We build remote-handling machines for hot and contaminated work. Training centres now want a smaller, stationary one: a remote-controlled manipulator arm on a free-standing floor stand, on which operators learn.

1. **Quantity and cost:** 20 machines a year, at no more than €45,000 each in parts and labour.
2. **Load and reach:** 150 kg hanging from the tool plate, anywhere out to 2.0 m from the stand's centre.
3. **Stability:** it stands on a flat floor without bolts and never carries more than 75% of the load that would tip it.
4. **Floor space:** the feet stay within a 2.8 m circle. For narrow bays it must also stand within 2.1 m, where less load at full reach is acceptable.
5. **Movement:** the arm covers at least 300° around the stand. It can shift the tool at least 200 mm to either side without turning it. The tool itself turns without end.
6. **Speed:** about 10°/s for any one main joint, with the load on. The load stays up if power fails.
7. **Tools:** our existing tools fit an ISO 9409-1-50-7-M6 plate and need 24 V, 4 A and CAN.
8. **Supply:** one 400 V, 16 A three-phase socket, by a single cable that the turning arm can't catch.
9. **Environment:** indoors, 10 to 30 °C, in use through a full teaching day by beginners who will run it into things.
10. **Handling:** no more than 750 kg, lifted in one piece by a 1 t crane.
11. **Safety:** the operator stands clear with a stop control in hand. A second stop is on the machine.
12. **Our shop:** steel fabrication with a small machine shop and two fitters. There is no money for moulds, patterns or press tools.

# The design

## What 150 kg at 2 m asks

I size for about 2.3 m, so that the target isn't at the very end of travel. With 150 kg hanging there and about 155 kg of arm, the moment is 4.5 kNm about the shoulder and 3.3 kNm about the elbow. The machine should come to about 650 kg. Its power unit sits behind the slewing axis as a counterweight.

## Four choices that fix the layout

| Question | Taken | Rejected | Why it loses |
|---|---|---|---|
| Legs | four, feet at 1,150 mm radius | three, same radius | The tipping line is at 575 mm instead of 813. It tips at about 155 kg, and 75% of that is 116 kg. |
| Power | one pump, cylinders | electric cylinders | The elbow needs up to 44 kN. Five such drives with brakes strain the cost aim. |
| Elbow cylinder's foot | on the turret | on the first section | The shoulder would carry all 4.5 kNm, and at full reach its cylinder pulls 3.6. |
| Side shift | parallelogram | plain swinging boom | The tool would turn with the boom, and the operator would have to turn it back after every shift. |

A three-leg stand with the same tipping line needs feet at 1,630 mm, well outside the 2.8 m circle.

## Stand and slewing

On four spread legs the machine tips with about 280 kg at full reach (estimate). A foot is loaded most when one diagonal pair carries everything: 800/2 + 440/2.3 = 591 kg, or 5.8 kN, and about 6.2 kN on steep, short legs. At the end of its gussets the 80 × 70 × 4 leg tube sees 2.5 kNm from the 5.8 kN, which is 94 MPa, or about 122 MPa with the leg at its longest.

Each inner leg has three pin holes, and the hub has a second, steeper lock hole for each leg. Steep and short, the feet fit a 1.83 m circle, but the machine tips with about 153 kg. Switches on the hub tell the controller, which then allows 115 kg at full reach.

The slewing drive is a bought worm gearbox with a hollow ring. The mains cable rises through its centre, out of the arm's way. A cable can't twist for ever, so a steel stop limits the slew to 170° each way.

## Arm: torque needed and available

At 160 bar a 63/35 cylinder pushes 49.9 kN and pulls 34.5 kN.

| Axis | Worst need, kNm | Available, kNm |
|---|---|---|
| Slew | 0.4 (1,130 kg·m² to 10°/s in 0.5 s) | 1.5 |
| Shoulder, full reach | 1.2, after the elbow cylinder's share | 3.6 (34.5 kN × 104 mm) |
| Shoulder, elbow near its lower stop | about 4.8 forward, against the elbow cylinder's push | 9.7 (49.9 kN × 194 mm) |
| Elbow, full reach | 3.3 | 9.8 (49.9 kN × 196 mm) |
| Elbow, near its lower stop | about 2.4 | 2.7 (lever 54 mm) |
| Offset | 0.5 (beam pitched 50°, swung 40°) | 2.1 |
| Jib | 1.1 | 2.2 (31.4 kN × 70 mm) |
| Wrist, load hanging | 0.18 (1.47 kN × 122 mm, tool plate tilted forward) | 0.38 at its upper end |
| Rotator | 0.05 (a 1 m, 150 kg bar to 60°/s in 0.25 s) | 0.22 |

The offset beam is 455 mm long and swings 40° one way and 35° the other. A tie bar keeps the head parallel. The two upright 35 mm pins carry the arm's bending moment as a couple. At the inner pin, 2.6 kNm over 60 mm puts 43 kN on each bush, or 39 MPa. In normal work that is the hardest-worked bearing in the arm, so both pins have grease nipples.

The rotator's spindle runs on two taper roller bearings. The wrist's 0.9 kNm bends it at the 39.2 mm undercut with a nominal 152 MPa, or about 320 MPa in the notch itself, so it is 42CrMo4. An open slip ring carries tool power and CAN, which allows endless turning.

## Pieces a fabrication shop can make

At 20 machines a year, no pattern or press tool pays. Almost every arm piece is flat plate, with turned bosses welded between pairs.

| Pieces | Material | Process |
|---|---|---|
| Arm sides, deck, lugs, gussets, feet | S355 plate | laser cut, tapped or bored, welded |
| Slewing seats | S355 | milled, faced again after welding |
| Legs | S355 tube | sawn, drilled |
| Bosses, cover posts | S355 | turned |
| Arm pins | 42CrMo4 | turned, milled, hardened, ground, plated |
| Leg pins | C45 | turned, drilled |
| Pivot bushes | phosphor bronze | turned, pressed in |
| Rotator housing, spindle | S355, 42CrMo4 | turned, milled; spindle hobbed and ground |
| Slip ring sleeve | aluminium 6061-T6 | turned, milled |
| Tank | S235 | laser cut, bent, welded |
| Hood; arm covers | DC01; S355, 2 mm | laser cut, bent |

Plates locate on shoulders on the bosses, which set their gaps during welding. Cover holes are 10 mm for M8 screws, because the posts behind them are welded and will wander.

## Oil, power and heat

An 8 cm³ pump at 1,440 rpm gives 11.5 l/min. The elbow at 10°/s takes 7 l/min and the slew 8.3. At 160 bar the pump delivers 3.1 kW, so a 4 kW motor suits the 16 A socket. Shoulder and elbow together would want 14 l/min, so they slow down when moved at once.

Cylinders, valves, pump, slewing drive, rotator motor with gearbox, filters, radio and sensors are bought. Holding valves lock the cylinders, the worm locks the slew, and a spring-applied brake holds the rotator.

The shoulder and elbow cylinders both stand on load pins in the turret. Their two forces give the whole load moment, even with a piston on its end cap. The controller uses this to stop any move that would pass 75% of the tipping load.

## Hoses and cables across the joints

Seven valve sections feed fourteen hoses. Those for the outer arm hang in a loop beside the shoulder and pass outside the elbow's plates. Six hoses and a multicore then arch over the inner offset pin. Split clamps let finished hoses be laid in. One CAN line runs from sensor to sensor.

## Assembly and service

The fitters pin the legs to the hub, then bolt on the slewing drive and deck. The arm follows link by link, with its cylinders. The rotator is built on the bench. Tank, power unit and valves come next, then hoses and electrics, and hood and covers last.

The pressure filter is reached through a side hatch and the return filter through a roof hatch. Neither change opens a hose. Two shackle holes at the top of the first section lift the whole machine.

## Check against the brief

| Need | Verdict |
|---|---|
| 20 a year | met for tooling; the two fitters' hours aren't estimated |
| €45,000 | not costed: quotes and shop hours must be added up before release; served by flat plates, one pump and bought drives |
| 150 kg to 2.0 m | reach met by calculation: 230 + 520·sin 61° + 980 + 535 + 92 = 2,292 mm; lift not shown at the elbow's lower stop, where 10 bar of losses leave 2.5 kNm for about 2.4, before friction: it needs a longer lever or an earlier stop, to be tested |
| 75% of tipping load | met by estimate at the middle leg setting (150 of 280 kg) and with spread legs at their shortest (150 of about 220 kg, 68%); tilt test to confirm |
| 2.8 m circle | met at the middle leg setting, 2.52 m; missed at the longest, which needs 2.82 m: the hole pitch must go from 174 to 160 mm |
| 2.1 m circle | met: 1.83 m, with 115 kg at full reach |
| 300° around | met: 340° |
| 200 mm side shift | met: 261 and 292 mm |
| Endless tool rotation | met: a slip ring feeds the tool, and no hose crosses the joint |
| 10°/s, one joint | met by pump flow; with the load on near the elbow's lower stop, to be tested |
| Load held without power | met: at worst 44 kN on the elbow cylinder, 141 bar against its holding valve's 180 |
| Tool plate, 24 V, 4 A, CAN | met for tools with a hollow spigot: the socket sits inside the plate's 31.5 mm pilot, 2 mm under its face; the buyer must say whether the existing tools have one |
| One cable, 16 A | met: motor 8.2 A, 24 V supply under 2 A |
| Full day at 30 °C | to be tested: cooler and tank shed 40 W/K × 40 K = 1.6 kW, against about 1.5 kW; a full day's heat must be worked out first, and may ask for a larger cooler |
| Beginners' knocks | to be tested, once the impact loads are worked out |
| 750 kg, 1 t crane | met by estimate: 650 kg |
| Two stops | met: transmitter and roof button both act on the safety relay |

These weak spots stay open:

- At the wrist's upper end, 0.38 kNm holds 150 kg only to about 250 mm from the wrist pin, measured level. I must ask the buyer how far out the tools carry their load.
- The tie bar's pins may reach 460 MPa if the feet are anchored and the arm is jammed (estimate, to be tested). Their drawing must call for quenched and tempered steel, which yields at about 750 MPa.
- The elbow cylinder passes the shoulder boss with about 2 mm. The welding tolerances must be added up before release, and the boss slimmed if they use up the gap. The first machine must confirm this.

design.py (build123d, millimetres) builds the pieces and their assembly, and ends with product, the parts list, where each made piece names the folder of its shop programs. Its other words: bodies: what moves as one, the first standing still; joins: how the copies of a body hold; joints: a tree, each at 0 in the pose drawn; stops: copies that meet at the end of a range; loops: pins that close a linkage; couples: gears, screws, belts and cables; cables: drawn only; order: each copy with the way it comes from, and how far; show: about six seconds of the product at work; carries: the load of its use; yearly: how many are made in a year; spec: the ratings, loads, sizes and flows of such a product; drives: what moves each axis; tools: tool points with their payload; unit: two parts of one bought reducer or screw. Part 1 of 6:

FILE: design.py
"""Hydraulic remote manipulator on a four-leg stand: slew, shoulder, elbow, offset, jib, wrist and rotator."""

import math
from collections import defaultdict

from build123d import *


# Link frames have x toward the base, y across and z up. Outlines are lists of (x, z) corners and
# (x, z, radius) arc centres, anticlockwise; a negative radius is a hollow arc.

# ---- Axes and pose
SHOULDER = (-230, 880)  # from the slew axis and the floor
SHOULDER_LEAN = 4
BOOM_LENGTH = 520
ROOT_PITCH = 13.5
ROOT_LENGTH = 265  # elbow to the first upright pin
BEAM_DROP = 40  # the offset beam's middle, under the elbow
BEAM_LENGTH = 455
BEAM_SWING = 38
HEAD_LENGTH = 260  # second upright pin to the jib's pin
JIB_PITCH = 10
WRIST_PIN = (-535, 15)  # on the jib
ROTATOR_LEAN = 4
ROTATOR_AHEAD = 92  # of the wrist pin

# ---- Fits
PIN_PLAY = 0.08  # off the pin
LEG_PIN_PLAY = 0.5
BUSH_PRESS, BUSH_CLOSES = 0.08, 0.06  # bushes are drawn as turned: pressing them in closes the bore to H7
CUP_PRESS, CONE_PRESS = 0.035, 0.02  # P7 in the housing, m6 on the spindle
WELD_PLAY = 0.3  # a boss or spigot in its cut hole
SIDE_PLAY = 0.5  # each side of a bushed link
LEAD_IN = 0.5
CLEAR = {3: 3.4, 4: 4.5, 5: 5.5, 6: 6.6, 8: 9, 10: 11, 12: 13.5}
COVER_HOLE, COVER_WASHER_T = 10, 1.6  # M8, coarse series of ISO 273: what the covers are screwed to is welded

# ---- Stand
FOOT_CIRCLE = 2300
FOOT_PIN_Z = 70
LEG_SLOPE = 30
LEG_HEADING = -24
LEG_PIN = 25
LEG_H, LEG_W, LEG_WALL = 80, 70, 4  # telescoping tubes to EN 10305-5, inner bead removed: 2 of play, 0.4 at the least
LEG_TOP_R = 287  # the upright face of the mitre, from the slew axis
LEG_END = -235  # along the leg, from the foot pin
COLLAR_H, COLLAR_W, COLLAR_WALL, COLLAR_L = 90, 80, LEG_WALL, 114
COLLAR_DROP = (COLLAR_H - LEG_H) / 2 - COLLAR_WALL  # it slides on with play, and lies on the tube when it is welded
COLLAR_PIN = LEG_END - COLLAR_L / 2
INNER_H, INNER_W, INNER_WALL, INNER_L = 70, 60, 5, 570
INNER_RISE = 0.7  # over its pins' axes, so that under load it bears on the tube's top wall and not on the pin
INNER_PITCH = 174
INNER_HOLES = [COLLAR_PIN + k * INNER_PITCH for k in (1, 0, -1)]
TIP_L = 45
LEG_PIVOT, LEG_LOCK = (-960, -112), (-857, -112)
LEG_STEEP = 25  # the spare lock hole, about the pivot
# A switch looks across the leg at a vane on its gusset. The pins' play moves the vane along the switch's face; the lugs keep the gap within 0.5.
LEG_SWITCH, LEG_SWITCH_GAP, LEG_SWITCH_R = (32, 16, 10), 2, 270
LEG_SWITCH_SCREWS, LEG_SWITCH_SLOT, LEG_SWITCH_TAP = (-26, -11), 3, 8  # the slots set the gap
VANE_R, VANE_Z = (255, 298), (560, 588)  # from the slew axis and the floor, with the leg spread
GUSSET_T = 6
GUSSET = [(-515, 12, 21), (-1004, 33), (-970, -28), (*LEG_PIVOT, 32), (*LEG_LOCK, 32)]
LUG_T = 10
LUG_GAP = LEG_W + 2 * GUSSET_T + 1
LUG_TOP = (135, 290)
HUB_D, HUB_T, HUB_TOP, HUB_BORE = 570, 25, 615, 150
RISER_D, SEAT_T = 320, 20
SEAT_BORE, SEAT_SPIGOT, SEAT_PLAY = 130, 5, 0.2  # both seats of the slew drive are faced after welding, and centre it
FOOT_L, FOOT_W, FOOT_T, FOOT_CORNER, FOOT_SHIFT = 195, 125, 12, 40, 10
ANCHOR_D, ANCHOR_X = 18, 87
FOOT_CHEEK_T, FOOT_GAP = 10, 62
FOOT_CHEEK = [(-62, FOOT_T), (68, FOOT_T), (0, FOOT_PIN_Z, 32)]
FOOT_WEB_T, FOOT_WEB_H, FOOT_WEBS = 8, 22, (-48, 46)
LEG_HEAD_D, LEG_HEAD_T, HITCH_HEAD_T, LEG_PIN_TAIL = 38, 6, 12, 14
HANDLE_WIRE, HANDLE_R, HANDLE_BACK, HANDLE_GAP = 4, 20, 60, 24
HANDLE_HOLE_DEEP, HANDLE_OPEN = 7.2, 60
CLIP_WIRE, CLIP_L, CLIP_HOLE, CLIP_NOSE = 4, 78, 4.5, 20  # DIN 11024

# ---- Slew drive
SLEW_Z = HUB_TOP + SEAT_T
SLEW_D, SLEW_H, SLEW_WHEEL_D, SLEW_WHEEL_TOP, SLEW_RATIO = 335, 95, 310, 72, 62
SLEW_BOLTS, RING_CIRCLE, DECK_CIRCLE = 16, 220, 286
WORM_D, WORM_Y, WORM_Z, WORM_ENDS = 58, -184.5, 45, (-115, 140)
SAE_A_PILOT, SAE_A_BOLTS, SAE_A_FLANGE = 82.55, 106.4, 14  # SAE J744 A, two bolts
ENCODER_L, ENCODER_FLANGE, ENCODER_SCREWS = 28, 4, [(-36, 0), (36, 0)]
WORM_WALL, MAGNET_ROOM, MAGNET_GAP, MAGNET_THREAD = 12, 24, 2, 8  # the encoder reads a magnet on the worm's end
SLEW_STOP = 170  # each way
STOP_LUG_X, STOP_LUG_T, STOP_LUG_ROOT, STOP_LUG_TIP, STOP_LUG_LIFT = 185, 20, 140, 30, 5
STOP_BLOCK_SPAN, STOP_BLOCK_T = (175, 225), 15
ORBITAL_SQUARE, ORBITAL_L, ORBITAL_SHAFT = 76, 170, 25
ORBITAL_PORTS = [(80, -18), (80, 18)]  # along the motor, and up

# ---- Turret
DECK_T = 12
DECK_Z = SLEW_Z + SLEW_H + SEAT_T + DECK_T
DECK_FRONT, DECK_STEP, DECK_REAR, DECK_HALF, DECK_TAIL_HALF = -210, 490, 828, 325, 290
MAINS_GLAND, DECK_MAINS_GLAND, DECK_GLAND = 25, (0, 0), (0, 42)  # M25 x 1.5 for the mains cable, M16 x 1.5 for the leg switches' lead
DECK_STUDS, DECK_STUD_H = [(160, -205), (220, -205)], 28  # two screws stand on lock nuts ahead of the valves
MAINS_CLIP_AT, MAINS_CLIP_SCREW = (262, -70), 14
DECK_EARTHS, HUB_EARTH, EARTH_TAP = [(530, 255), (0, -48)], (56, -126), 10  # on and under the deck, and under the hub
DECK_SLOT, DECK_SLOT_AT = (160, 50), (-15, -288)
TRIM_WALL, TRIM_LIP = 2, 5
SKIRT_T, SKIRT_H, SKIRT_RAKE = 6, 48, 75
CHEEK_T, CHEEK_GAP = 15, 140
NOSE_PIN, SHOULDER_FOOT = (-390, 738), (-5, 870)  # the feet of the elbow and shoulder cylinders
CHEEK = [(*NOSE_PIN, 34), (-290, 700, -42), (DECK_FRONT - 1, 738), (DECK_FRONT - 1, DECK_Z), (150, DECK_Z), (85, 880, 45), (-60, 840, 100), (*SHOULDER, 56)]
RAIL_T, RAIL_H = 8, 36
HOOD_FRONT, HOOD_L, HOOD_HALF, HOOD_TOP, HOOD_CHAMFER = 255, 555, 280, 1243, 70
HOOD_FOOT = DECK_Z + 2
HOOD_SCREWS, HOOD_SCREW_Z = [280 + 167 * k for k in range(4)], 784
SHEET_T, SHEET_R, COVER_CORNER = 2, 3, 5
HATCH_AT, HATCH_SIZE, HATCH_SCREWS, HATCH_WINDOW = (522, 990), (190, 345), (165, 315), (135, 280)
ROOF_HATCH_AT, ROOF_HATCH_SIZE, ROOF_HATCH_SCREWS, ROOF_WINDOW = (350, 80), (158, 150), (142, 134), (124, 120)  # over filler and return filter
VENT, VENT_PITCH = (150, 10), 22
ROOF_HOLE, ROOF_HOLE_AT = 40, (480, -5)
LAMPS_AT, BEACON_AT, RECEIVER_AT, STOP_AT = [(375, -175), (375, 175)], (700, -45), (530, -60), (470, 105)
LAMP_D, LAMP_DEPTH, LAMP_Z, LAMP_TILT = 110, 38, 76, 20
BEACON_D, BEACON_H, BEACON_BASE_D, BEACON_BASE_H, BEACON_NECK = 105, 105, 130, 22, 90
BEACON_FLUTES, BEACON_FLUTE_D = 18, 8
RECEIVER, AERIAL_L = (60, 50, 150), 135
STOP_BOX = (70, 70, 80)
STUD_L = 12

# ---- Power unit and electrics
MOTOR_AT = (668, -67, 905)
MOTOR_D, MOTOR_L, MOTOR_FLANGE, MOTOR_SPIGOT, MOTOR_CIRCLE, MOTOR_SHAFT, MOTOR_SHAFT_L = 220, 332, 160, 110, 130, 28, 60  # IEC 112M B14
MOTOR_BOX, MOTOR_BOX_TOP, MOTOR_BOX_Z = 112, 164, -126
BELL_L, BELL_FOOT, BELL_FOOT_SCREWS = 105, 115, [(x, z) for x in (-76, 76) for z in (32, 72)]
PUMP_L, PUMP_SQUARE, PUMP_SHAFT, PUMP_PORT_Z = 92, 80, 16, 58
BUFFER_D, BUFFER_H = 40, 20
TRAY_T, TRAY_SIZE, TRAY_Y, BUFFER_GRID = 8, (190, 440), 10, (150, 390)
TANK_AT, TANK_SIZE, TANK_T, TANK_FLOOR_T, TANK_LID_T = (388, 118), (224, 250, 375), 3, 5, 8
TANK_RIM_OVER, TANK_RIM_T, TANK_MOUTH, TANK_GASKET_T, LID_SCREW_GRID = 5, 8, (172, 198), 2, (196, 222)
SOCKET_D, SOCKET_H, SOCKET_SPIGOT, DRAIN_HOLE = 42, 14, 38, 60  # weld sockets G1 for suction, sight glass and drain
SUCTION_AT, SIGHT_AT = (24, 53), (40, 300)  # along the rear and the front wall from its middle, and up
TANK_SCREWS = [(x, y) for x in (-45, 45) for y in (-139, 139)]
TANK_PORT = 22  # M22 x 1.5, ISO 9974
FILLER_AT, LEVEL_AT, RETURN_AT = (-66, -5), (40, 45), (-38, -60)
RETURN_D, RETURN_BOLTS, RETURN_HEAD_D, RETURN_HEAD, RETURN_PORT_Z, RETURN_COVER_T = 56, 84, 64, 40, 23, 8
FILTER_AT, FILTER_HEAD, FILTER_PORT_DOWN, FILTER_BOLTS, FILTER_TAP = (528, -235), (60, 60, 50), 31, 36, 12
FILTER_BOWL_D, FILTER_BOWL_L, FILTER_SWITCH_D, FILTER_SWITCH_L = 52, 110, 22, 25
BOWL_THREAD, COVER_THREAD, FILTER_THREAD_L = 42, 52, 8  # M42 x 2 and M52 x 2
BRACKET_T, BRACKET_R, BRACKET_SCREWS = 8, 18, [(72, 15), (72, 47)]  # the pressure filter's, on top of the valve bank
COOLER_AT, COOLER, COOLER_SCREWS, COOLER_TAP = (788, -175), (32, 180, 310), (-72, 72), 16
COOLER_PORT_Y, COOLER_PORT_Z, FAN, FAN_T, FANS_Z = 76, (32, 290), 120, 25, (125, 246)
BANK_AT, BANK_SECTION, BANK_PITCH, BANK_FIRST, BANK_COUNT = (345, -150), (90, 120), 50, 76, 7
BANK_PORTS = (-35, 15)  # along the spools
BANK_SCREWS = [(x, y) for x in (-14, 104) for y in (-45, 45)]
BANK_TOP = BANK_FIRST + (BANK_COUNT - 0.5) * BANK_PITCH + 18
RELIEF_AT, RELIEF_SIZE, RELIEF_BOLTS = (-25, -190), (110, 50, 40), 90
CASE_AT, CASE_SIZE, CASE_WALL = (668, 0, 1076), (272, 400, 150), 2
CASE_POSTS, CASE_POST_D = [(-123, -180), (-123, 180), (123, -60), (123, 180)], 16
CASE_LID_SCREWS = [(x, y) for x in (-127, 127) for y in (-140, 140)]
CASE_GLANDS = [(-150 + 26 * k, z) for z, count in ((72, 4), (102, 5), (42, 3)) for k in range(count)] + [(-38, 32)]
CASE_MAINS_GLAND = (-34, 68)
DIN_X, DIN_L, DIN_SCREWS, CASE_BOSS = 55, 330, (-155, 155), 8  # top-hat rail, EN 60715
EARTH_AT, CASE_EARTH, LID_EARTH = (112, -105), (-115, 30), (-60, -110)  # on the floor, outside the far wall, under the lid
BOARD_AT, BOARD_SIZE, BOARD_T, BOARD_SCREWS = (-68, 60), (220, 100), 1.6, [(x, y) for x in (-105, 0, 105) for y in (-45, 45)]
BELL_FLANGE, BELL_FOOT_T, BANK_FOOT_T, RETURN_FLANGE = 14, 12, 12, 8
RELIEF_TAILS, RELIEF_SEAT = (-90, 40, -90, 20), 31  # the angles at which its hoses leave; under its screws
PLUG_AT = (740, 1350, 31)  # on the floor, behind the far foot
BOARD_PLUGS = {"supply": (-98, 22), "relay": (-60, 22), "lamps": (-96, -42), "beacon": (-85.5, -42), "fans": (-75, -42), "arm": (-64.5, -42),
               "contactor": (95, -42), "tool": (104, -16), "receiver": (58, 43), "sensors": (80, 43), "level": (-30, 43), "legs": (-17, 43),
               **{f"section {k}": (x, -42) for k, x in enumerate((-47, -30, -13, 13, 30, 47, 64, 81), 1)}}
G14, G38, G34, G1 = 13.16, 16.66, 26.44, 33.25  # port threads G1/4, G3/8, G3/4 and G1, ISO 228
BANJO_H, BANJO_TAIL = 9, 55

# ---- Pivots: bore: (seat, flange, flange thickness, length in the seat, boss)
BUSHES = {40: (48, 60, 4, 35, 70), 35: (42, 54, 4, 28, 62), 25: (31, 40, 3, 20, 45)}
CIRCLIPS = {30: (28.6, 1.5), 25: (23.9, 1.2), 20: (19, 1.2)}  # DIN 471: groove, thickness
CIRCLIP_LUGS = {30: (5, 3.5, 4, 4.2), 25: (4.4, 3, 4, 4.2), 20: (4, 2.6, 4, 3.6)}  # lug height, width at the back, lug width, gap
BOSS_SHOULDER = 3
PIN_HEAD_T, PIN_HEAD_OVER, PIN_FLATS_OVER, PIN_TAIL = 5, 10, 2, 6
FLAG_T, FLAG_RIM, FLAG_OFF, FLAG_END, FLAG_PLAY = 4, 6, 20, 9, 0.4  # a flag on the two flats of its head keeps each headed pin from turning
FLAG_ANGLE = {"nose": 40, "shoulder foot": -90, "boom eye": -110, "root eye": 50, "offset foot": 75, "root tie": -75, "head tie": -105, "beam eye": 55,
              "head foot": 60, "jib eye": 90, "rocker pin": -60, "wrist pin": -20, "wrist foot": -95, "wrist eye": -125, "rocker tip": -70, "rocker eye": 165}
KEEPER, KEEPER_T, KEEPER_BOLTS, KEEPER_BITE = (56, 22), 8, 32, 4
KEEPER_PIN_OUT, GREASE_WAY, GREASE_DEEP = 15, 7, 57
POST_D, POST_SPIGOT, POST_SPIGOT_L, POST_THREAD = 18, 10, 5, 16
WEB_T = 6

# ---- First section
BOOM_T, BOOM_GAP = 10, 104
BOOM_EYE = (116, 578)  # the shoulder cylinder's rod
BOOM_SIDE = [(0, 0, 50), (160, 340, -100), (*BOOM_EYE, 36), (0, BOOM_LENGTH, 52)]
BOOM_WEB_X, BOOM_WEB_SPAN = 36, (45, 360)
ELBOW_STOP, ELBOW_STOP_OUT, ELBOW_STOP_SIZE = 46, 125, (30, 20)  # a bar that the root's sides land on, so far from the elbow
BOOM_COVER_Y, BOOM_COVER_FOLD = 175, -52
BOOM_COVER_SCREWS = [(-20, 416), (-20, 347), (-28, 199), (12, 199)]
BOOM_COVER = [[(-8, 0), (215, 0), (293, 77), (629, 60), (631, 130), (57, 130), (-6, 71)],  # front wing, as (up, back)
              [(57, 0), (631, 0), (631, 35), (593, 97), (544, 146), (212, 146)],
              [(212, 0), (544, 0), (524, 26), (236, 26)]]
BOOM_COVER_BENDS = (16, 50)
BOOM_CLAMP_AT, CLAMP_PAD, CLAMP_PAD_TAP = (25, 300), (68, 25, 25), 10  # the pads keep the hoses outside the elbow's plates and pins
# Two shackles lift the machine. With the shoulder 20 back, the elbow 20 down and the beam straight it hangs level, and the legs' pins are free.
LIFT_HOLE, LIFT_AT = 16, (55, 565)  # for shackles of 1 t

# ---- Second section: root, offset beam, tie bar and head
ROOT_T, ROOT_GAP = 10, 64
ROOT_EYE = (-183, -122)  # the elbow cylinder's rod
CLEVIS_T, CLEVIS_GAP = 12, 93
CLEVIS_HALF = CLEVIS_GAP / 2 + CLEVIS_T
BULKHEAD_T, BULKHEAD_BACK, BULKHEAD_Y = 12, 53, (-105, 85)  # behind the upright pin
OFFSET_FOOT, TIE_Y = -145, 115
ROOT_CLEVIS = [(0, OFFSET_FOOT, 28), (BULKHEAD_BACK, BULKHEAD_Y[0]), (BULKHEAD_BACK, BULKHEAD_Y[1]), (0, TIE_Y, 28), (0, 0, 44)]
ROOT_WALL = BULKHEAD_BACK + BULKHEAD_T - ROOT_LENGTH
ROOT_FLOOR = -BEAM_DROP - CLEVIS_HALF
ROOT_R, ROOT_EYE_R = 50, 36
ROOT_SIDE = [(0, 0, ROOT_R), (ROOT_WALL + 25, 44), (ROOT_WALL, -BEAM_DROP + CLEVIS_HALF), (ROOT_WALL, ROOT_FLOOR - 1), (-213, ROOT_FLOOR - 1),
             (*ROOT_EYE, ROOT_EYE_R)]
ROOT_WEB_SPAN, ROOT_WEB_Z = (-170, -45), (28, -52)
ROOT_CLAMP_AT, GUARD_T, GUARD_SPAN = (-105, 40), 10, 170  # the boom's nose and the shoulder cylinder's eye pass between the two guards
GUARD_FOOT, GUARD_R, GUARD_THROAT = (-25, 14), 12, 20
BEAM_T, BEAM_GAP, BEAM_R, BEAM_WEB_Y = 10, 64, 42, 26
BEAM_EYE = (-445, -78)  # the offset cylinder's rod
BEAM_PLATE = [(0, 0, BEAM_R), (-BEAM_LENGTH, 0, BEAM_R), (*BEAM_EYE, 28), (-396, -BEAM_R - 18, -18)]
BEAM_HOOD_Z, BEAM_HOOD_Y = 140, -32
BEAM_HOOD_SCREWS = [(x, y) for x in (-110, -350) for y in (-32, 32)]
BEAM_HOOD_TOP, BEAM_HOOD_SPAN, BEAM_HOOD_FLANGE, BEAM_HOOD_BEND = 160, (-555, 105), 62, 56
BEAM_HOOD_RAKES = (85, 70)
BEAM_HOOD_CLIP = 35  # off the rear near corner, which passes the boom's nose with the elbow right up and the beam swung near
BEAM_CLAMP_AT = (-230, 0)
LINK_T = 25  # tie bar and wrist link
TIE_W, TIE_EYE_D, TIE_HORN = 32, 42, 16  # its eyes fill the forks, so that the pins are loaded next to their plates
WRAPPED = {30: 34, 25: 28, 20: 23}  # wrapped bushes of the links and the cylinders' eyes, ISO 3547: bore, seat
HEAD_T, HEAD_GAP = 10, 85
HEAD_WALL, HEAD_NOSE = -95, -170  # where the side plates begin and the clevis plates end
HEAD_FOOT = (-187, -99)  # the jib cylinder's foot
HEAD_CLEVIS = [(0, 0, 44), (0, TIE_Y, 28), (HEAD_WALL + 3, HEAD_GAP / 2), (HEAD_NOSE, HEAD_GAP / 2), (HEAD_NOSE, -HEAD_GAP / 2), (HEAD_WALL + 3, -HEAD_GAP / 2)]
HEAD_SIDE = [(HEAD_WALL, CLEVIS_HALF + 7), (HEAD_NOSE - 10, CLEVIS_HALF + 7), (-HEAD_LENGTH, 0, 44), (*HEAD_FOOT, 30), (HEAD_WALL, -CLEVIS_HALF - 9)]

# ---- Jib
JIB_T, JIB_GAP = 8, 60
JIB_EYE, WRIST_FOOT, ROCKER_PIN = (-435, -105), (-30, 87), (-410, 45)
JIB_SIDE = [(0, 0, 42), (*WRIST_FOOT, 24), (-95, 78, -36), (-350, 78, -36), (*ROCKER_PIN, 30), (*WRIST_PIN, 30), (-515, -75, -40), (*JIB_EYE, 28),
            (-372, -70, -30)]
JIB_WEBS = [((-375, -60), 26), ((-400, -45), -34)]  # span and underside
JIB_COVER_Y, JIB_COVER_FOLD = 110, -48
JIB_COVER_SCREWS = [(-355, 24), (-349, -14), (-38, 4), (-1, 4)]
JIB_COVER = [[(-412, 0), (81, 0), (147, 88), (-476, 88), (-468, 76)],  # lower flange, as (back, up)
             [(-476, 0), (147, 0), (137, 106), (-470, 106)],
             [(-470, 0), (137, 0), (128, 46), (78, 74), (-300, 74), (-335, 44), (-461, 44)]]
JIB_COVER_BENDS = (27, 30)
JIB_POSTS, STAY_T = [(-305, 0), (-135, 0)], 8
STAY = [(-1, 4, 13), (-355, 24, 13), (-349, -14, 13)]
JIB_CLAMP_AT = (-220, 4)

# ---- Wrist
ROCKER_EYE, ROCKER_TIP = (29, 91), (-29, 151)  # from the rocker's pin
WRIST_EYE = (15, 123)  # from the wrist pin
FORK_T, FORK_GAP = 10, 26  # rocker and wrist bracket
ROCKER = [(0, 0, 30), (*ROCKER_EYE, 24), (*ROCKER_TIP, 22)]
LINK_R, LINK_WAIST = 21, 15

# ---- Rotator
HOUSING_D, HOUSING_Z, HOUSING_LAND, BAND_D, BAND_TOP = 80, (8, 136), 48, 84, 50
WRIST_BACK, WRIST_STEP = [0.1 - ROTATOR_AHEAD + math.sqrt((d / 2) ** 2 - (FORK_GAP / 2) ** 2) for d in (HOUSING_D, BAND_D)]
WRIST_CHEEK = [(0, 0, 30), (*WRIST_EYE, 22), (WRIST_BACK, 118), (WRIST_BACK, BAND_TOP + 3), (WRIST_STEP, BAND_TOP + 1), (WRIST_STEP, 10), (WRIST_BACK + 16, -6)]
CAP_CIRCLE, GEARBOX_CIRCLE, ROTATOR_TAP = 73, 70, 14
DOWEL_D, DOWEL_L = 5, 16  # ISO 2338
ROTATOR_PLUGS, PLUG_SEAT_D, PLUG_SEAT_DEEP, PLUG_WASHER_T = (36, 80, 160), 13, 0.6, 1.6  # the last is the gearbox's
LOWER_BEARING, UPPER_BEARING, BEARINGS_Z = (40, 62, 15, 12), (30, 55, 17, 13), (12, 88)  # 32908 and 32006: bore, outside, width, the cup's width
LOWER_LAND, LOWER_LAND_L = 56, 4  # the lower cup's shoulder clears the cage
GEARBOX_SEAT, GEARBOX_PLUG_DEEP = 112, 11
CAP_D, CAP_T, CAP_SPIGOT, CAP_BORE, CAP_PILOT = BAND_D, 10, 5, 48, 2
CAP_CORD, CAP_GROOVE = 1.5, 2.05  # the O-ring, and the chamfer that squeezes it by a fifth
SEAL_BORE, SEAL_D, SEAL_T = 45, 55, 7  # the seal's track is also the lower cone's shoulder
# The rated load, held level 250 off the flange, bends the spindle with 85 MPa at the lower cone, and with 180 in the undercut.
UNDERCUT_R, UNDERCUT_DEEP, FLANGE_FILLET, NECK_FILLET, TAPER_TOP = 1, 0.4, 2, 1.5, 84
NUT_D, NUT_T, NUT_FACE, NUT_SLOT = 45, 7, 38, (5, 2)  # KM6, M30 x 1.5, DIN 981
TAB_D, TAB_T, TAB_W, TAB_COUNT, TAB_SLOPE, TAB_IN = 49, 1.25, 4.8, 13, 25, 2.5  # MB6, DIN 5406
KEYWAY_W, KEYWAY_DEEP = 6, 3  # for the washer's inner tab
SPINDLE_Z, COUPLING_D, COUPLING_H = (-80, 152), 63, 30
SPINDLE_THREAD_TOP, WIRE_WAY_D, WIRE_WAY_Z = 115, 8, -40  # the tool's wires enter the spindle under the slip ring
# Spline 25 x 18 x 1.25 to NF E22-141 and JIS D 2001, stub teeth centred on their 20 degree flanks: 70 MPa on these at 270 Nm
SPLINE_D, SPLINE_MODULE, SPLINE_ANGLE, SPLINE_TEETH, SPLINE_L, SPLINE_NECK, SPLINE_PLAY = 25, 1.25, 20, 18, 22, 21.5, 0.06
# Tool flange to ISO 9409-1-50-7-M6: seven screws of class 10.9 hold 290 Nm by friction, and a 6 mm pin clocks the tool
TOOL_PILOT, TOOL_PILOT_DEEP, TOOL_CIRCLE, TOOL_TAP, TOOL_PIN, TOOL_PIN_DEEP, TOOL_SOCKET_THREAD = 31.5, 12, 50, 12, 6, 10, 8
GEARBOX_PILOT, GEARBOX_PILOT_L, GEARBOX_TOP, ROTATOR_RATIO, BRAKE_L = 60, 10, 195, 12, 22
ROTATOR_MOTOR_D, ROTATOR_MOTOR_L, ROTATOR_PORTS, ROTATOR_PORT_Z = 60, 120, (-15, 15), 300
SLEEVE_D, SLEEVE_BORE, SLEEVE_FLANGE_D, SLEEVE_FLANGE, SLEEVE_WINDOW = 60, 56, 82, 3, 8
SLIP_RING_D, SLIP_RING_Z, SLIP_RING_HUB, TRACK_PITCH, TRACK_W = 54, (-33, -5), 7, 5, 4
BRUSH_BLOCK, BRUSH_EARS, BRUSH_SCREWS, BRUSH = (13, 16, 33), (36, 3), [(35, -12.5), (35, 12.5)], (5, 3)
ROTATOR_SENSOR, ROTATOR_SENSOR_Z, ROTATOR_SENSOR_NOSE, ROTATOR_SENSOR_SCREW = (18, 18, 30), 170, 10, -11
LEAD_CLIPS, LEAD_CLIP_SCREW, LEAD_CLIP_T, LEAD_CLIP_W = [(-48, 77), (-48, 55)], 10.5, 1.2, 10  # on the wrist's near cheek
HOSE_TIES, HOSE_TIE_W, HOSE_TIE_T = [((-2, -58, 115), -20), ((28, -64, 20), -12)], 4.8, 1.3  # places on the wrist, and their lean
DISC_D, DISC_T, DISC_AT, STRAP_Z = 270, 36, (16, 180, 105), 143
HOSE_D, HOSE_PITCH = 12, 15
MAIN_HOSE, SUCTION_HOSE, HOSE_STRAIGHT = 19, 28, 1.5  # DN10 and DN19; they leave each ferrule straight for so many diameters
MAINS, POWER_CABLE, MULTICORE, LEAD, WIRE = 14, 10, 8, 5, 3  # the mains cable is H07RN-F 5G2.5

# ---- Cylinders; ports and sensor are angles about the rod; valve is the place of the holding valve, or None for a block on each port
CYLINDERS = {
    "Shoulder": dict(bore=63, rod=35, tube=73, pin=30, closed=470, stroke=315, foot=CHEEK_GAP - 2, eye=BOOM_GAP - 2, valve=250, ports=215, sensor=145),
    "Elbow": dict(bore=63, rod=35, tube=73, pin=30, closed=415, stroke=268, foot=CHEEK_GAP - 2, eye=ROOT_GAP - 2, valve=285, ports=92,
                  sensor=27),  # the feeler's clamp passes beside the offset pin with the elbow on its stop
    "Offset": dict(bore=50, rod=30, tube=60, pin=25, closed=360, stroke=190, foot=CLEVIS_GAP - 2, eye=BEAM_GAP - 2, valve=None, ports=180, sensor=90),
    "Jib": dict(bore=50, rod=30, tube=60, pin=25, closed=348, stroke=198, foot=HEAD_GAP - 2, eye=JIB_GAP - 2, valve=150, ports=-35, sensor=35),
    "Wrist": dict(bore=40, rod=25, tube=50, pin=20, closed=312, stroke=122, foot=JIB_GAP - 2, eye=FORK_GAP - 1, valve=150, ports=215, sensor=140,
                  free=68),  # the rod stands out so far that the feeler's clamp clears the rocker
}
CYLINDER_NECK, CYLINDER_CAP, CYLINDER_PISTON, CYLINDER_GLAND, CYLINDER_FREE = 30, 11, 22, 28, 56
M12_PLUG_L, M12_PLUG_THREAD = 14, 5  # M12 x 1, A-coded, IEC 61076-2-101
PORT_BLOCK, PORT_BLOCK_BACK = (52, 30, 22), 14
LOAD_PIN_D, LOAD_PIN_GROOVE, LOAD_PIN_GROOVE_DEEP = 30, 4, 0.75  # the feet of the shoulder and elbow cylinders stand on load pins
VALVE_BLOCK, SENSOR_D, SENSOR_ROD, SENSOR_OFF, CLAMP_EAR = (60, 48, 28), 15, 6, 19, 12


# ================================================================ Sketch helpers

UP = (Align.CENTER, Align.CENTER, Align.MIN)
DOWN = (Align.CENTER, Align.CENTER, Align.MAX)


def outline(nodes):
    """A face bounded by the tangents that run from one corner or arc to the next."""
    nodes = [(*n, 0)[:3] for n in nodes]
    runs = []
    for (ax, ay, ar), (bx, by, br) in zip(nodes, nodes[1:] + nodes[:1]):
        a = math.atan2(by - ay, bx - ax) - math.asin((br - ar) / math.hypot(bx - ax, by - ay))
        right = Vector(math.sin(a), -math.cos(a))
        runs.append((Vector(ax, ay) + right * ar, Vector(bx, by) + right * br))
    edges = []
    for (start, end), (onward, _) in zip(runs, runs[1:] + runs[:1]):
        edges.append(Edge.make_line(start, end))
        if (onward - end).length > 1e-6:
            edges.append(Edge.make_tangent_arc(end, (end - start).normalized(), onward))
    return Face(Wire(edges))


def holes(d, *places):
    with Locations(*places):
        Circle(d / 2, mode=Mode.SUBTRACT)


def ring_of(d, count, start=0):
    return [(d / 2 * math.cos(math.radians(start + 360 * k / count)), d / 2 * math.sin(math.radians(start + 360 * k / count))) for k in range(count)]


def grid(at, size):
    return [(at[0] + i * size[0] / 2, at[1] + j * size[1] / 2) for i in (-1, 1) for j in (-1, 1)]


def turned(x, z, angle):
    c, s = math.cos(math.radians(angle)), math.sin(math.radians(angle))
    return x * c - z * s, x * s + z * c


def lathe(*points):
    """A half section (radius, height), to be revolved about z. A third number chamfers that corner."""
    corners = []
    for k, p in enumerate(points):
        here = Vector(p[0], 0, p[1])
        if len(p) == 2:
            corners.append(here)
        else:
            corners += [here + (Vector(q[0], 0, q[1]) - here).normalized() * p[2] for q in (points[k - 1], points[(k + 1) % len(points)])]
    return Face(Wire.make_polygon(corners))


def post(d, z0, z1, at=(0, 0), mode=Mode.ADD):
    with Locations((*at, z0)):
        Cylinder(d / 2, z1 - z0, align=UP, mode=mode)


def bar(d, a, b, mode=Mode.ADD):
    a, b = Vector(a), Vector(b)
    add(Solid.make_cylinder(d / 2, (b - a).length, Plane(a, z_dir=b - a)), mode=mode)


def block(xs, ys, zs, mode=Mode.ADD):
    add(Solid.make_box(xs[1] - xs[0], ys[1] - ys[0], zs[1] - zs[0], Plane((xs[0], ys[0], zs[0]))), mode=mode)


def tapped(d, at, way, deep):
    """A blind tapped hole, with the tap drill three pitches deeper."""
    pitch, at, way = PITCH[d], Vector(at), Vector(way)
    bar(d, at, at + way * deep, Mode.SUBTRACT)
    bar(TAP_DRILL[d], at, at + way * (deep + 3 * pitch), Mode.SUBTRACT)


PITCH = {3: 0.5, 4: 0.7, 5: 0.8, 6: 1, 8: 1.25, 10: 1.5, 12: 1.75, 16: 1.5, MAINS_GLAND: 1.5, TANK_PORT: 1.5, G14: 1.337, G38: 1.337, G34: 1.814, G1: 2.309}
TAP_DRILL = {3: 2.5, 4: 3.3, 5: 4.2, 6: 5, 8: 6.8, 10: 8.5, 12: 10.2, 16: 14.5, TANK_PORT: 20.5, MAINS_GLAND: 23.5}


def strip(length, width, t):
    with BuildPart() as part:
        with BuildSketch():
            Rectangle(length, width, align=(Align.MIN, Align.CENTER))
        extrude(amount=t)
    return part.part


def fold_spans(panels):
    """For each fold between two panels: the first one's width, and the stretch of edge that both share."""
    def edge_at(panel, y):
        xs = [v.X for v in panel.vertices() if abs(v.Y - y) < 1e-4]
        return min(xs), max(xs)

    spans = []
    for first, second in zip(panels, panels[1:]):
        width = max(v.Y for v in first.vertices())
        (a, b), (c, d) = edge_at(first, width), edge_at(second, 0)
        spans.append((width, max(a, c), min(b, d)))
    return spans


def folded(panels, angles, base, t=SHEET_T, r=SHEET_R):
    """Sheet metal: flat panels, each beginning at y = 0, joined by folds along x. The panel numbered base stays on z = 0."""
    places, folds = [Location()], []
    for (width, x0, x1), angle in zip(fold_spans(panels), angles):
        centre = t + r if angle > 0 else -r
        section = Face(Wire.make_polygon([(x0, width, 0), (x1, width, 0), (x1, width, t), (x0, width, t)]))
        folds.append(places[-1] * Solid.revolve(section, abs(angle), Axis((0, width, centre), (math.copysign(1, angle), 0, 0))))
        places.append(places[-1] * Pos(0, width, centre) * Rot(angle, 0, 0) * Pos(0, 0, -centre))
    with BuildPart() as sheet:
        flats = [place * Solid.extrude(panel, (0, 0, t)) for panel, place in zip(panels, places)]
        add([places[base].inverse() * solid for solid in flats + folds])
    return sheet.part


def panel(nodes, d=None, places=(), windows=()):
    with BuildSketch() as flat:
        add(outline(nodes))
        if places:
            holes(d, *places)
        for window in windows:
            add(window, mode=Mode.SUBTRACT)
    return flat.sketch.face()


def wing(nodes, last=False):
    """A cover's first or last panel, with its free corners rounded."""
    flat = panel(nodes)
    fold = 0 if last else max(y for _, y in nodes)
    return flat.fillet_2d(COVER_CORNER, [v for v in flat.vertices() if abs(v.Y - fold) > 1e-4])


def window(at, size, r):
    return outline([(at[0] + i * (size[0] / 2 - r), at[1] + j * (size[1] / 2 - r), r) for i, j in ((-1, -1), (1, -1), (1, 1), (-1, 1))])


def slot(at, size):
    return outline([(at[0] + i * (size[0] - size[1]) / 2, at[1], size[1] / 2) for i in (-1, 1)])


def oblong(x0, x1, width):
    return [(x0, 0), (x1, 0), (x1, width), (x0, width)]


# ================================================================ Stand


def on_stand(point):
    """A point of the leg as radius and height."""
    x, z = turned(*point, -LEG_SLOPE)
    return FOOT_CIRCLE / 2 + x, FOOT_PIN_Z + z


def on_leg(r, z):
    return turned(r - FOOT_CIRCLE / 2, z - FOOT_PIN_Z, LEG_SLOPE)


LEG_TOP = (LEG_TOP_R - FOOT_CIRCLE / 2) / math.cos(math.radians(LEG_SLOPE))
LEG_SPARE = tuple(p + q for p, q in zip(LEG_PIVOT, turned(LEG_LOCK[0] - LEG_PIVOT[0], 0, -LEG_STEEP)))
LUG_HOLES = [on_stand(p) for p in (LEG_PIVOT, LEG_LOCK, LEG_SPARE)]
RING_BOLTS, DECK_BOLTS = ring_of(RING_CIRCLE, SLEW_BOLTS, 180 / SLEW_BOLTS), ring_of(DECK_CIRCLE, SLEW_BOLTS)


LEG_SWITCH_AT = (LEG_SWITCH_R, LEG_W / 2 - LEG_SWITCH_GAP)
LEG_SWITCH_HOLES = [turned(LEG_SWITCH_R, LEG_SWITCH_AT[1] + y, LEG_HEADING + 90 * k) for k in range(4) for y in LEG_SWITCH_SCREWS]


def bolt_ring(d, bore, bolts, t):
    with BuildPart() as part:
        with BuildSketch():
            Circle(d / 2)
            holes(bore, (0, 0))
            holes(CLEAR[12], *bolts)
        extrude(amount=t)
    return part.part


def slew_seat(d, bolts):
    with BuildPart() as seat:
        add(bolt_ring(d, SEAT_BORE, bolts, SEAT_T))
        r, top = (HUB_BORE - SEAT_PLAY) / 2, SEAT_T + SEAT_SPIGOT
        revolve(lathe((SEAT_BORE / 2, SEAT_T), (r, SEAT_T), (r, top, LEAD_IN), (SEAT_BORE / 2, top)), Axis.Z)
    return seat.part


def make_hub_plate():
    with BuildPart() as hub:
        add(bolt_ring(HUB_D, HUB_BORE, RING_BOLTS, HUB_T))
        tapped(5, (*HUB_EARTH, 0), (0, 0, 1), EARTH_TAP)
        for at in LEG_SWITCH_HOLES:
            tapped(4, (*at, 0), (0, 0, 1), LEG_SWITCH_TAP)
    return hub.part


def make_hub_riser():
    return slew_seat(RISER_D, RING_BOLTS)


def make_deck_seat():
    return slew_seat(SLEW_D, DECK_BOLTS)


def make_slew_stop_block():  # its flanks lie along the lug's at both ends of the slew
    flank = [turned(x, STOP_LUG_TIP / 2, SLEW_STOP) for x in STOP_BLOCK_SPAN]
    with BuildPart() as stop:
        with BuildSketch():
            Polygon(*flank, *[(x, -y) for x, y in reversed(flank)], align=None)
        extrude(amount=STOP_BLOCK_T)
    return stop.part


def make_slew_stop_lug():
    drop = DECK_Z - DECK_T - HUB_TOP
    flank = [(STOP_LUG_TIP / 2, STOP_LUG_LIFT - drop), (STOP_LUG_TIP / 2, STOP_BLOCK_T + 2 - drop), (STOP_LUG_ROOT / 2, -10), (STOP_LUG_ROOT / 2, 0)]
    with BuildPart() as lug:
        with BuildSketch():
            Polygon(*flank, *[(-y, z) for y, z in reversed(flank)], align=None)
        extrude(amount=STOP_LUG_T)
    return lug.part


def make_hub_lug():
    pivot, lock, spare = LUG_HOLES
    with BuildPart() as lug:
        with BuildSketch():
            add(outline([(LUG_TOP[0], HUB_TOP - HUB_T), (*pivot, 36), (*spare, 27), (*lock, 32), (LUG_TOP[1] + 60, HUB_TOP - HUB_T - 60),
                         (LUG_TOP[1], HUB_TOP - HUB_T)]))
            holes(LEG_PIN, *LUG_HOLES)
        extrude(amount=LUG_T)
    return lug.part


def leg_section(h, w, wall, x0, x1, pins, pin_z=0):
    with BuildPart() as tube:
        with BuildSketch(Plane.YZ.offset(x0)):
            RectangleRounded(w, h, 2 * wall)
            RectangleRounded(w - 2 * wall, h - 2 * wall, wall, mode=Mode.SUBTRACT)
        extrude(amount=x1 - x0)
        for x in pins:
            bar(LEG_PIN, (x, -w, pin_z), (x, w, pin_z), Mode.SUBTRACT)
    return tube.part


def make_leg_tube():
    with BuildPart() as tube:
        add(leg_section(LEG_H, LEG_W, LEG_WALL, LEG_TOP - LEG_H, LEG_END, [COLLAR_PIN]))
        split(bisect_by=Plane((LEG_TOP, 0, 0), z_dir=(math.cos(math.radians(LEG_SLOPE)), 0, math.sin(math.radians(LEG_SLOPE)))))
    return tube.part


def make_leg_collar():
    return leg_section(COLLAR_H, COLLAR_W, COLLAR_WALL, LEG_END - COLLAR_L, LEG_END, [COLLAR_PIN], COLLAR_DROP)


def make_leg_gusset():
    with BuildPart() as gusset:
        with BuildSketch():
            add(outline(GUSSET))
            (inner, outer), (low, high) = VANE_R, VANE_Z
            add(outline([on_leg(*corner) for corner in ((inner, low), (outer, 2 * low - high), (outer, high), (inner, high))]))
            holes(LEG_PIN, LEG_PIVOT, LEG_LOCK)
        extrude(amount=GUSSET_T)
    return gusset.part


def make_inner_leg():
    return leg_section(INNER_H, INNER_W, INNER_WALL, -TIP_L - INNER_L, -TIP_L, INNER_HOLES, -INNER_RISE)


def make_leg_tip():
    with BuildPart() as tip:
        with BuildSketch():
            add(outline([(0, 0, INNER_H / 2), (-TIP_L, INNER_H / 2), (-TIP_L, -INNER_H / 2)]))
            holes(LEG_PIN, (0, -INNER_RISE))
        extrude(amount=INNER_W)
    return tip.part


def make_foot_plate():
    with BuildPart() as foot:
        with BuildSketch():
            add(window((FOOT_SHIFT, 0), (FOOT_L, FOOT_W), FOOT_CORNER))
            holes(ANCHOR_D, (ANCHOR_X, 0))
        extrude(amount=FOOT_T)
    return foot.part


def make_foot_cheek():
    with BuildPart() as cheek:
        with BuildSketch():
            add(outline(FOOT_CHEEK))
            holes(LEG_PIN, (0, FOOT_PIN_Z))
        extrude(amount=FOOT_CHEEK_T)
    return cheek.part


def make_foot_web():
    return strip(FOOT_WEB_H, FOOT_GAP, FOOT_WEB_T)


FOOT_SPAN, LUG_SPAN = FOOT_GAP + 2 * FOOT_CHEEK_T, LUG_GAP + 2 * LUG_T
CLIP_OUT = 4  # the cross hole, beyond the work
NOSE_CONE = (LEG_PIN - LEG_PIN_PLAY - CLIP_NOSE) / 2


def leg_pin(span, head=LEG_HEAD_T):
    r = (LEG_PIN - LEG_PIN_PLAY) / 2
    with BuildPart() as pin:
        revolve(lathe((0, head), (0, -span - LEG_PIN_TAIL), (CLIP_NOSE / 2, -span - LEG_PIN_TAIL, 2), (CLIP_NOSE / 2, -span - NOSE_CONE), (r, -span), (r, 0),
                      (LEG_HEAD_D / 2, 0), (LEG_HEAD_D / 2, head, 1)), Axis.Z)
        bar(CLIP_HOLE, (-LEG_PIN, 0, -span - CLIP_OUT), (LEG_PIN, 0, -span - CLIP_OUT), Mode.SUBTRACT)
        if head == HITCH_HEAD_T:  # for the drop handle
            for s in (-1, 1):
                bar(CLIP_HOLE, (s * (LEG_HEAD_D / 2 - HANDLE_HOLE_DEEP), 0, head / 2), (s * LEG_HEAD_D, 0, head / 2), Mode.SUBTRACT)
    return pin.part


def make_drop_handle(still_open=0):
    """One end is hooked into the head of the pin, then the other is squeezed shut."""
    with BuildPart() as handle:
        with BuildLine() as wire:
            end = Line((-HANDLE_GAP / 2, 0), (-HANDLE_BACK / 2, 0))
            first = JernArc(end @ 1, end % 1, HANDLE_R, 180)
            back = PolarLine(first @ 1, HANDLE_BACK, 0)
            second = JernArc(back @ 1, back % 1, HANDLE_R, 180 - still_open)
            PolarLine(second @ 1, end.length + HANDLE_R * math.radians(still_open), 180 - still_open)
        with BuildSketch(Plane(end @ 0, z_dir=end % 0)):
            Circle(HANDLE_WIRE / 2)
        sweep(path=wire.line)
    return handle.part


def make_foot_pin():
    return leg_pin(FOOT_SPAN)


def make_leg_pivot_pin():
    return leg_pin(LUG_SPAN)


def make_collar_pin():
    return leg_pin(COLLAR_W, HITCH_HEAD_T)


def make_leg_lock_pin():
    return leg_pin(LUG_SPAN, HITCH_HEAD_T)


# ================================================================ Turret

BUFFERS_AT = grid((MOTOR_AT[0], TRAY_Y), BUFFER_GRID)
DECK_TAPS = {10: [(BANK_AT[0] + y, BANK_AT[1] - x) for x, y in BANK_SCREWS],
             8: [*BUFFERS_AT, *[(TANK_AT[0] + x, TANK_AT[1] + y) for x, y in TANK_SCREWS],
                 *[(RELIEF_AT[0] + s * RELIEF_BOLTS / 2, RELIEF_AT[1]) for s in (-1, 1)], *DECK_STUDS],
             5: [*DECK_EARTHS, (MAINS_CLIP_AT[0], MAINS_CLIP_AT[1] - MAINS_CLIP_SCREW)], 16: [DECK_GLAND], MAINS_GLAND: [DECK_MAINS_GLAND]}
CASE_POSTS_AT = [(CASE_AT[0] + x, CASE_AT[1] + y) for x, y in CASE_POSTS]
COOLER_SCREWS_AT = [(COOLER_AT[0], COOLER_AT[1] + y) for y in COOLER_SCREWS]


def make_deck():
    near = [(DECK_FRONT + 4, 4 - DECK_HALF, 4), (DECK_STEP, -DECK_HALF), (DECK_STEP + 35, -DECK_TAIL_HALF), (DECK_REAR - 10, 10 - DECK_TAIL_HALF, 10)]
    with BuildPart() as deck:
        with BuildSketch():
            add(outline(near + [(x, -y, *r) for x, y, *r in reversed(near)]))
            add(slot(DECK_SLOT_AT, DECK_SLOT), mode=Mode.SUBTRACT)
            holes(CLEAR[12], *DECK_BOLTS)
            holes(CLEAR[8], *CASE_POSTS_AT, *COOLER_SCREWS_AT)
            holes(DRAIN_HOLE, TANK_AT)
            for d, places in DECK_TAPS.items():
                holes(d, *places)
        extrude(amount=DECK_T)
    return deck.part


def make_side_skirt():
    with BuildPart() as skirt:
        with BuildSketch():
            Polygon((DECK_FRONT + SKIRT_T, -SKIRT_H), (DECK_STEP - SKIRT_RAKE, -SKIRT_H), (DECK_STEP, -6), (DECK_STEP, 0), (DECK_FRONT + SKIRT_T, 0),
                    align=None)
        extrude(amount=SKIRT_T)
    return skirt.part


def make_front_skirt():
    return strip(SKIRT_H, 2 * DECK_HALF, SKIRT_T)


def keeper_off(pin):
    return pin / 2 - KEEPER_BITE + KEEPER[1] / 2


def keeper_holes(at, pin, angle):
    """The two tapped holes of the keeper plate that lies at this angle from its pin."""
    return [tuple(p + q for p, q in zip(at, turned(keeper_off(pin), s * KEEPER_BOLTS / 2, angle))) for s in (-1, 1)]


def flag_hole(at, pin, key):
    """The tapped hole for the flag of the headed pin at this place."""
    return tuple(p + q for p, q in zip(at, turned(pin / 2 + FLAG_OFF, 0, FLAG_ANGLE[key])))


KEEPER_ANGLE = {"shoulder": -60, "elbow": -90, "root": 0, "head": 180, "jib": 0}


def make_turret_cheek():
    with BuildPart() as cheek:
        with BuildSketch():
            add(outline(CHEEK))
            holes(40, SHOULDER)
            holes(30, NOSE_PIN, SHOULDER_FOOT)
            holes(6, flag_hole(NOSE_PIN, 30, "nose"), flag_hole(SHOULDER_FOOT, 30, "shoulder foot"))
            holes(8, *keeper_holes(SHOULDER, 40, KEEPER_ANGLE["shoulder"]))
        extrude(amount=CHEEK_T)
    return cheek.part


def make_hood_rail():
    with BuildPart() as rail:
        with BuildSketch():
            add(outline(oblong(HOOD_FRONT + 5, HOOD_FRONT + HOOD_L - 10, RAIL_H)))
            holes(8, *[(x, HOOD_SCREW_Z - DECK_Z) for x in HOOD_SCREWS])
        extrude(amount=RAIL_T)
    return rail.part


HOOD_SETBACK = (SHEET_R + SHEET_T) * math.tan(math.radians(22.5))
ROOF_HALF = HOOD_HALF - HOOD_CHAMFER - HOOD_SETBACK
CLINCH_HOLE = 6.4  # for M5 clinch nuts
ROOF_STUDS = [*LAMPS_AT, BEACON_AT, RECEIVER_AT, STOP_AT]

def hood_sheet():
    x0, x1 = HOOD_FRONT, HOOD_FRONT + HOOD_L
    side, slope = HOOD_TOP - HOOD_CHAMFER - HOOD_FOOT - HOOD_SETBACK, HOOD_CHAMFER * math.sqrt(2) - 2 * HOOD_SETBACK
    hatch = (HATCH_AT[0], HATCH_AT[1] - HOOD_FOOT)
    with BuildSketch() as near:
        add(panel(oblong(x0, x1, side), COVER_HOLE, [(x, HOOD_SCREW_Z - HOOD_FOOT) for x in HOOD_SCREWS], [window(hatch, HATCH_WINDOW, 12)]))
        holes(CLINCH_HOLE, *grid(hatch, HATCH_SCREWS))
    vents = [slot((MOTOR_AT[0], side - (MOTOR_AT[2] - HOOD_FOOT) + k * VENT_PITCH), VENT) for k in range(-4, 5)]  # the motor's air inlet
    far = panel(oblong(x0, x1, side), COVER_HOLE, [(x, side - (HOOD_SCREW_Z - HOOD_FOOT)) for x in HOOD_SCREWS], vents)
    with BuildSketch() as roof:
        service = (ROOF_HATCH_AT[0], ROOF_HATCH_AT[1] + ROOF_HALF)
        add(panel(oblong(x0, x1, 2 * ROOF_HALF), CLEAR[8], [(x, y + ROOF_HALF) for x, y in ROOF_STUDS], [window(service, ROOF_WINDOW, 20)]))
        holes(CLINCH_HOLE, *grid(service, ROOF_HATCH_SCREWS))
        holes(ROOF_HOLE, (ROOF_HOLE_AT[0], ROOF_HOLE_AT[1] + ROOF_HALF))
    return [near.sketch.face(), panel(oblong(x0, x1, slope)), roof.sketch.face(), panel(oblong(x0, x1, slope)), far], (-45,) * 4, 2


def make_rear_hood():
    return folded(*hood_sheet())


def make_hood_back():
    half, top, cut = HOOD_HALF - SHEET_T - 0.2, HOOD_TOP - SHEET_T - 0.2, HOOD_CHAMFER - 0.8
    with BuildPart() as back:
        with BuildSketch():
            Polygon((-half, HOOD_FOOT), (half, HOOD_FOOT), (half, top - cut), (half - cut, top), (cut - half, top), (-half, top - cut), align=None)
            for y in (-170, 0, 170):
                for k in range(11):
                    add(slot((y, 840 + k * VENT_PITCH), VENT), mode=Mode.SUBTRACT)  # air outlet of motor and oil cooler
        extrude(amount=SHEET_T)
    return back.part


def hatch_plate(size, screws):
    with BuildPart() as hatch:
        with BuildSketch():
            RectangleRounded(*size, 6)
            holes(CLEAR[5], *grid((0, 0), screws))
        extrude(amount=SHEET_T)
    return hatch.part


def make_hatch():
    return hatch_plate(HATCH_SIZE, HATCH_SCREWS)


def make_roof_hatch():
    return hatch_plate(ROOF_HATCH_SIZE, ROOF_HATCH_SCREWS)


BELL_SCREWS_AT = [(x, MOTOR_AT[1] - z - TRAY_Y) for x, z in BELL_FOOT_SCREWS]


def make_pump_tray():
    with BuildPart() as tray:
        with BuildSketch():
            RectangleRounded(*TRAY_SIZE, 15)
            holes(CLEAR[8], *grid((0, 0), BUFFER_GRID))
            holes(8, *BELL_SCREWS_AT)
        extrude(amount=TRAY_T)
    return tray.part


TANK_R = 4


def tank_sheet(suction=False):
    """Two L-shaped halves make the tank's sides: one has the suction's socket, the other the sight glass's."""
    (long, wide, high), hole = TANK_SIZE, SOCKET_SPIGOT + WELD_PLAY
    along_end, up = SUCTION_AT if suction else (-SIGHT_AT[0], SIGHT_AT[1])
    side = panel(oblong(0, high, long - TANK_T - TANK_R))
    end = panel(oblong(0, high, wide - 2 * TANK_T - TANK_R), hole, [(up, wide / 2 - TANK_T - TANK_R + along_end)])
    return [side, end], (90,), 0, TANK_T, TANK_R


def make_tank_wall():
    return folded(*tank_sheet())


def make_tank_suction_wall():
    return folded(*tank_sheet(suction=True))


def make_tank_floor():
    with BuildPart() as floor:
        with BuildSketch():
            RectangleRounded(TANK_SIZE[0] + 10, TANK_SIZE[1] + 50, 8)
            holes(CLEAR[8], *TANK_SCREWS)
            holes(SOCKET_SPIGOT + WELD_PLAY, (0, 0))
        extrude(amount=TANK_FLOOR_T)
    return floor.part


RETURN_SCREWS = [(RETURN_AT[0] + s * RETURN_BOLTS / 2, RETURN_AT[1]) for s in (-1, 1)]


LID_SCREWS = [(i * LID_SCREW_GRID[0] / 6, j * LID_SCREW_GRID[1] / 6) for i in (-3, -1, 1, 3) for j in (-3, -1, 1, 3) if 3 in (abs(i), abs(j))]


def tank_top(t, screw_hole, mouth=True):
    with BuildPart() as top:
        with BuildSketch():
            RectangleRounded(TANK_SIZE[0] + 2 * TANK_RIM_OVER, TANK_SIZE[1] + 2 * TANK_RIM_OVER, 8)
            holes(screw_hole, *LID_SCREWS)
            if mouth:
                RectangleRounded(*TANK_MOUTH, 10, mode=Mode.SUBTRACT)
        extrude(amount=t)
    return top.part


def make_tank_rim():
    return tank_top(TANK_RIM_T, 6)


def make_tank_gasket():
    return tank_top(TANK_GASKET_T, CLEAR[6])


def make_tank_lid():  # it is tapped and washed by itself, and comes off to clean the tank
    with BuildPart() as lid:
        add(tank_top(TANK_LID_T, CLEAR[6], mouth=False))
        for d, places in ((TANK_PORT, (FILLER_AT, LEVEL_AT)), (RETURN_D + 1, [RETURN_AT]), (6, RETURN_SCREWS)):
            for at in places:
                post(d, 0, TANK_LID_T, at, Mode.SUBTRACT)
    return lid.part


BRACKET_SCREWS_AT = [(BANK_AT[0] + y, BANK_AT[1] - x) for x, y in BRACKET_SCREWS]
FILTER_SCREWS = [(s * FILTER_BOLTS / 2, 0) for s in (-1, 1)]


def make_filter_bracket():
    hung = [(FILTER_AT[0] + x, FILTER_AT[1] + y) for x, y in FILTER_SCREWS]
    with BuildPart() as bracket:
        with BuildSketch():
            add(outline([(*at, BRACKET_R) for at in (BRACKET_SCREWS_AT[0], *hung, BRACKET_SCREWS_AT[1])]))
            holes(CLEAR[8], *BRACKET_SCREWS_AT, *hung)
        extrude(amount=BRACKET_T)
    return bracket.part


CASE_POST_L = CASE_AT[2] - DECK_Z


def make_enclosure_post():
    with BuildPart() as part:
        Cylinder(CASE_POST_D / 2, CASE_POST_L, align=UP)
        tapped(8, (0, 0, 0), (0, 0, 1), POST_THREAD)
        tapped(8, (0, 0, CASE_POST_L), (0, 0, -1), POST_THREAD)
    return part.part


def make_driver_board():
    with BuildPart() as board:
        with BuildSketch():
            Rectangle(*BOARD_SIZE)
            holes(3.2, *BOARD_SCREWS)
        extrude(amount=BOARD_T)
    return board.part


# ================================================================ Pins, bushes and bosses

CHEEK_SPAN, BOOM_SPAN, ROOT_SPAN = CHEEK_GAP + 2 * CHEEK_T, BOOM_GAP + 2 * BOOM_T, ROOT_GAP + 2 * ROOT_T
BEAM_SPAN, HEAD_SPAN, JIB_SPAN, FORK_SPAN = BEAM_GAP + 2 * BEAM_T, HEAD_GAP + 2 * HEAD_T, JIB_GAP + 2 * JIB_T, FORK_GAP + 2 * FORK_T
# name: (diameter, width of the fork over its outer faces)
PIVOT_PINS = {"Shoulder pin": (40, CHEEK_SPAN), "Elbow pin": (40, BOOM_SPAN), "Offset pin": (35, 2 * CLEVIS_HALF), "Jib pin": (35, HEAD_SPAN)}
HEADED_PINS = {"Shoulder rod pin": (30, BOOM_SPAN), "Elbow rod pin": (30, ROOT_SPAN), "Offset rod pin": (25, BEAM_SPAN),
               "Clevis pin": (25, 2 * CLEVIS_HALF), "Jib cylinder pin": (25, HEAD_SPAN), "Wrist pin": (25, JIB_SPAN), "Wrist cylinder pin": (20, JIB_SPAN),
               "Link pin": (20, FORK_SPAN)}
LOAD_PINS = {"Load pin": (LOAD_PIN_D, CHEEK_SPAN)}
# name: (pin, gap of the fork that it turns in, gap of the two plates that are welded against its shoulders)
BOSSES = {"Shoulder boss": (40, CHEEK_GAP, BOOM_GAP), "Elbow boss": (40, BOOM_GAP, ROOT_GAP), "Offset boss": (35, CLEVIS_GAP, BEAM_GAP),
          "Jib boss": (35, HEAD_GAP, JIB_GAP),
          "Wrist boss": (25, JIB_GAP, FORK_GAP)}
NIPPLE_THREAD, GREASE_CROSS, PIN_END_OUT = 8, 4, 2
GROOVE_PLAY, PIN_FLOAT = 0.1, 0.8
RELIEF_L, RELIEF_DEEP = 2, 0.3  # for the grinding wheel


def pivot_pin(d, span):
    """The fork's keeper face is z = 0. Grease goes from the nipple to the room between the two bushes."""
    r = (d - PIN_PLAY) / 2
    with BuildPart() as pin:
        revolve(lathe((0, KEEPER_PIN_OUT), (0, -span - PIN_END_OUT), (r, -span - PIN_END_OUT, 1), (r, KEEPER_PIN_OUT, 1)), Axis.Z)
        block((d / 2 - KEEPER_BITE - 0.1, d), (-d, d), (-0.2, KEEPER_T + 0.2), Mode.SUBTRACT)
        post(GREASE_WAY, -GREASE_DEEP - 3, KEEPER_PIN_OUT, mode=Mode.SUBTRACT)
        post(8, KEEPER_PIN_OUT - NIPPLE_THREAD, KEEPER_PIN_OUT, mode=Mode.SUBTRACT)
        bar(GREASE_CROSS, (0, -d, -GREASE_DEEP), (0, d, -GREASE_DEEP), Mode.SUBTRACT)
    return pin.part


def headed_pin(d, span):
    r, head, (groove, clip) = (d - PIN_PLAY) / 2, (d + PIN_HEAD_OVER) / 2, CIRCLIPS[d]
    z1, end = -span - PIN_FLOAT, -span - PIN_TAIL
    z0 = z1 - clip - GROOVE_PLAY
    with BuildPart() as pin:
        revolve(lathe((0, PIN_HEAD_T), (0, end), (r, end, 1), (r, z0), (groove / 2, z0), (groove / 2, z1), (r, z1), (r, -RELIEF_L),
                      (r - RELIEF_DEEP, -RELIEF_L), (r - RELIEF_DEEP, 0), (head, 0), (head, PIN_HEAD_T, 1)), Axis.Z)
        for s in (-1, 1):
            block((-d, d), sorted((s * (d + PIN_FLATS_OVER) / 2, s * d)), (0, PIN_HEAD_T), Mode.SUBTRACT)
    return pin.part
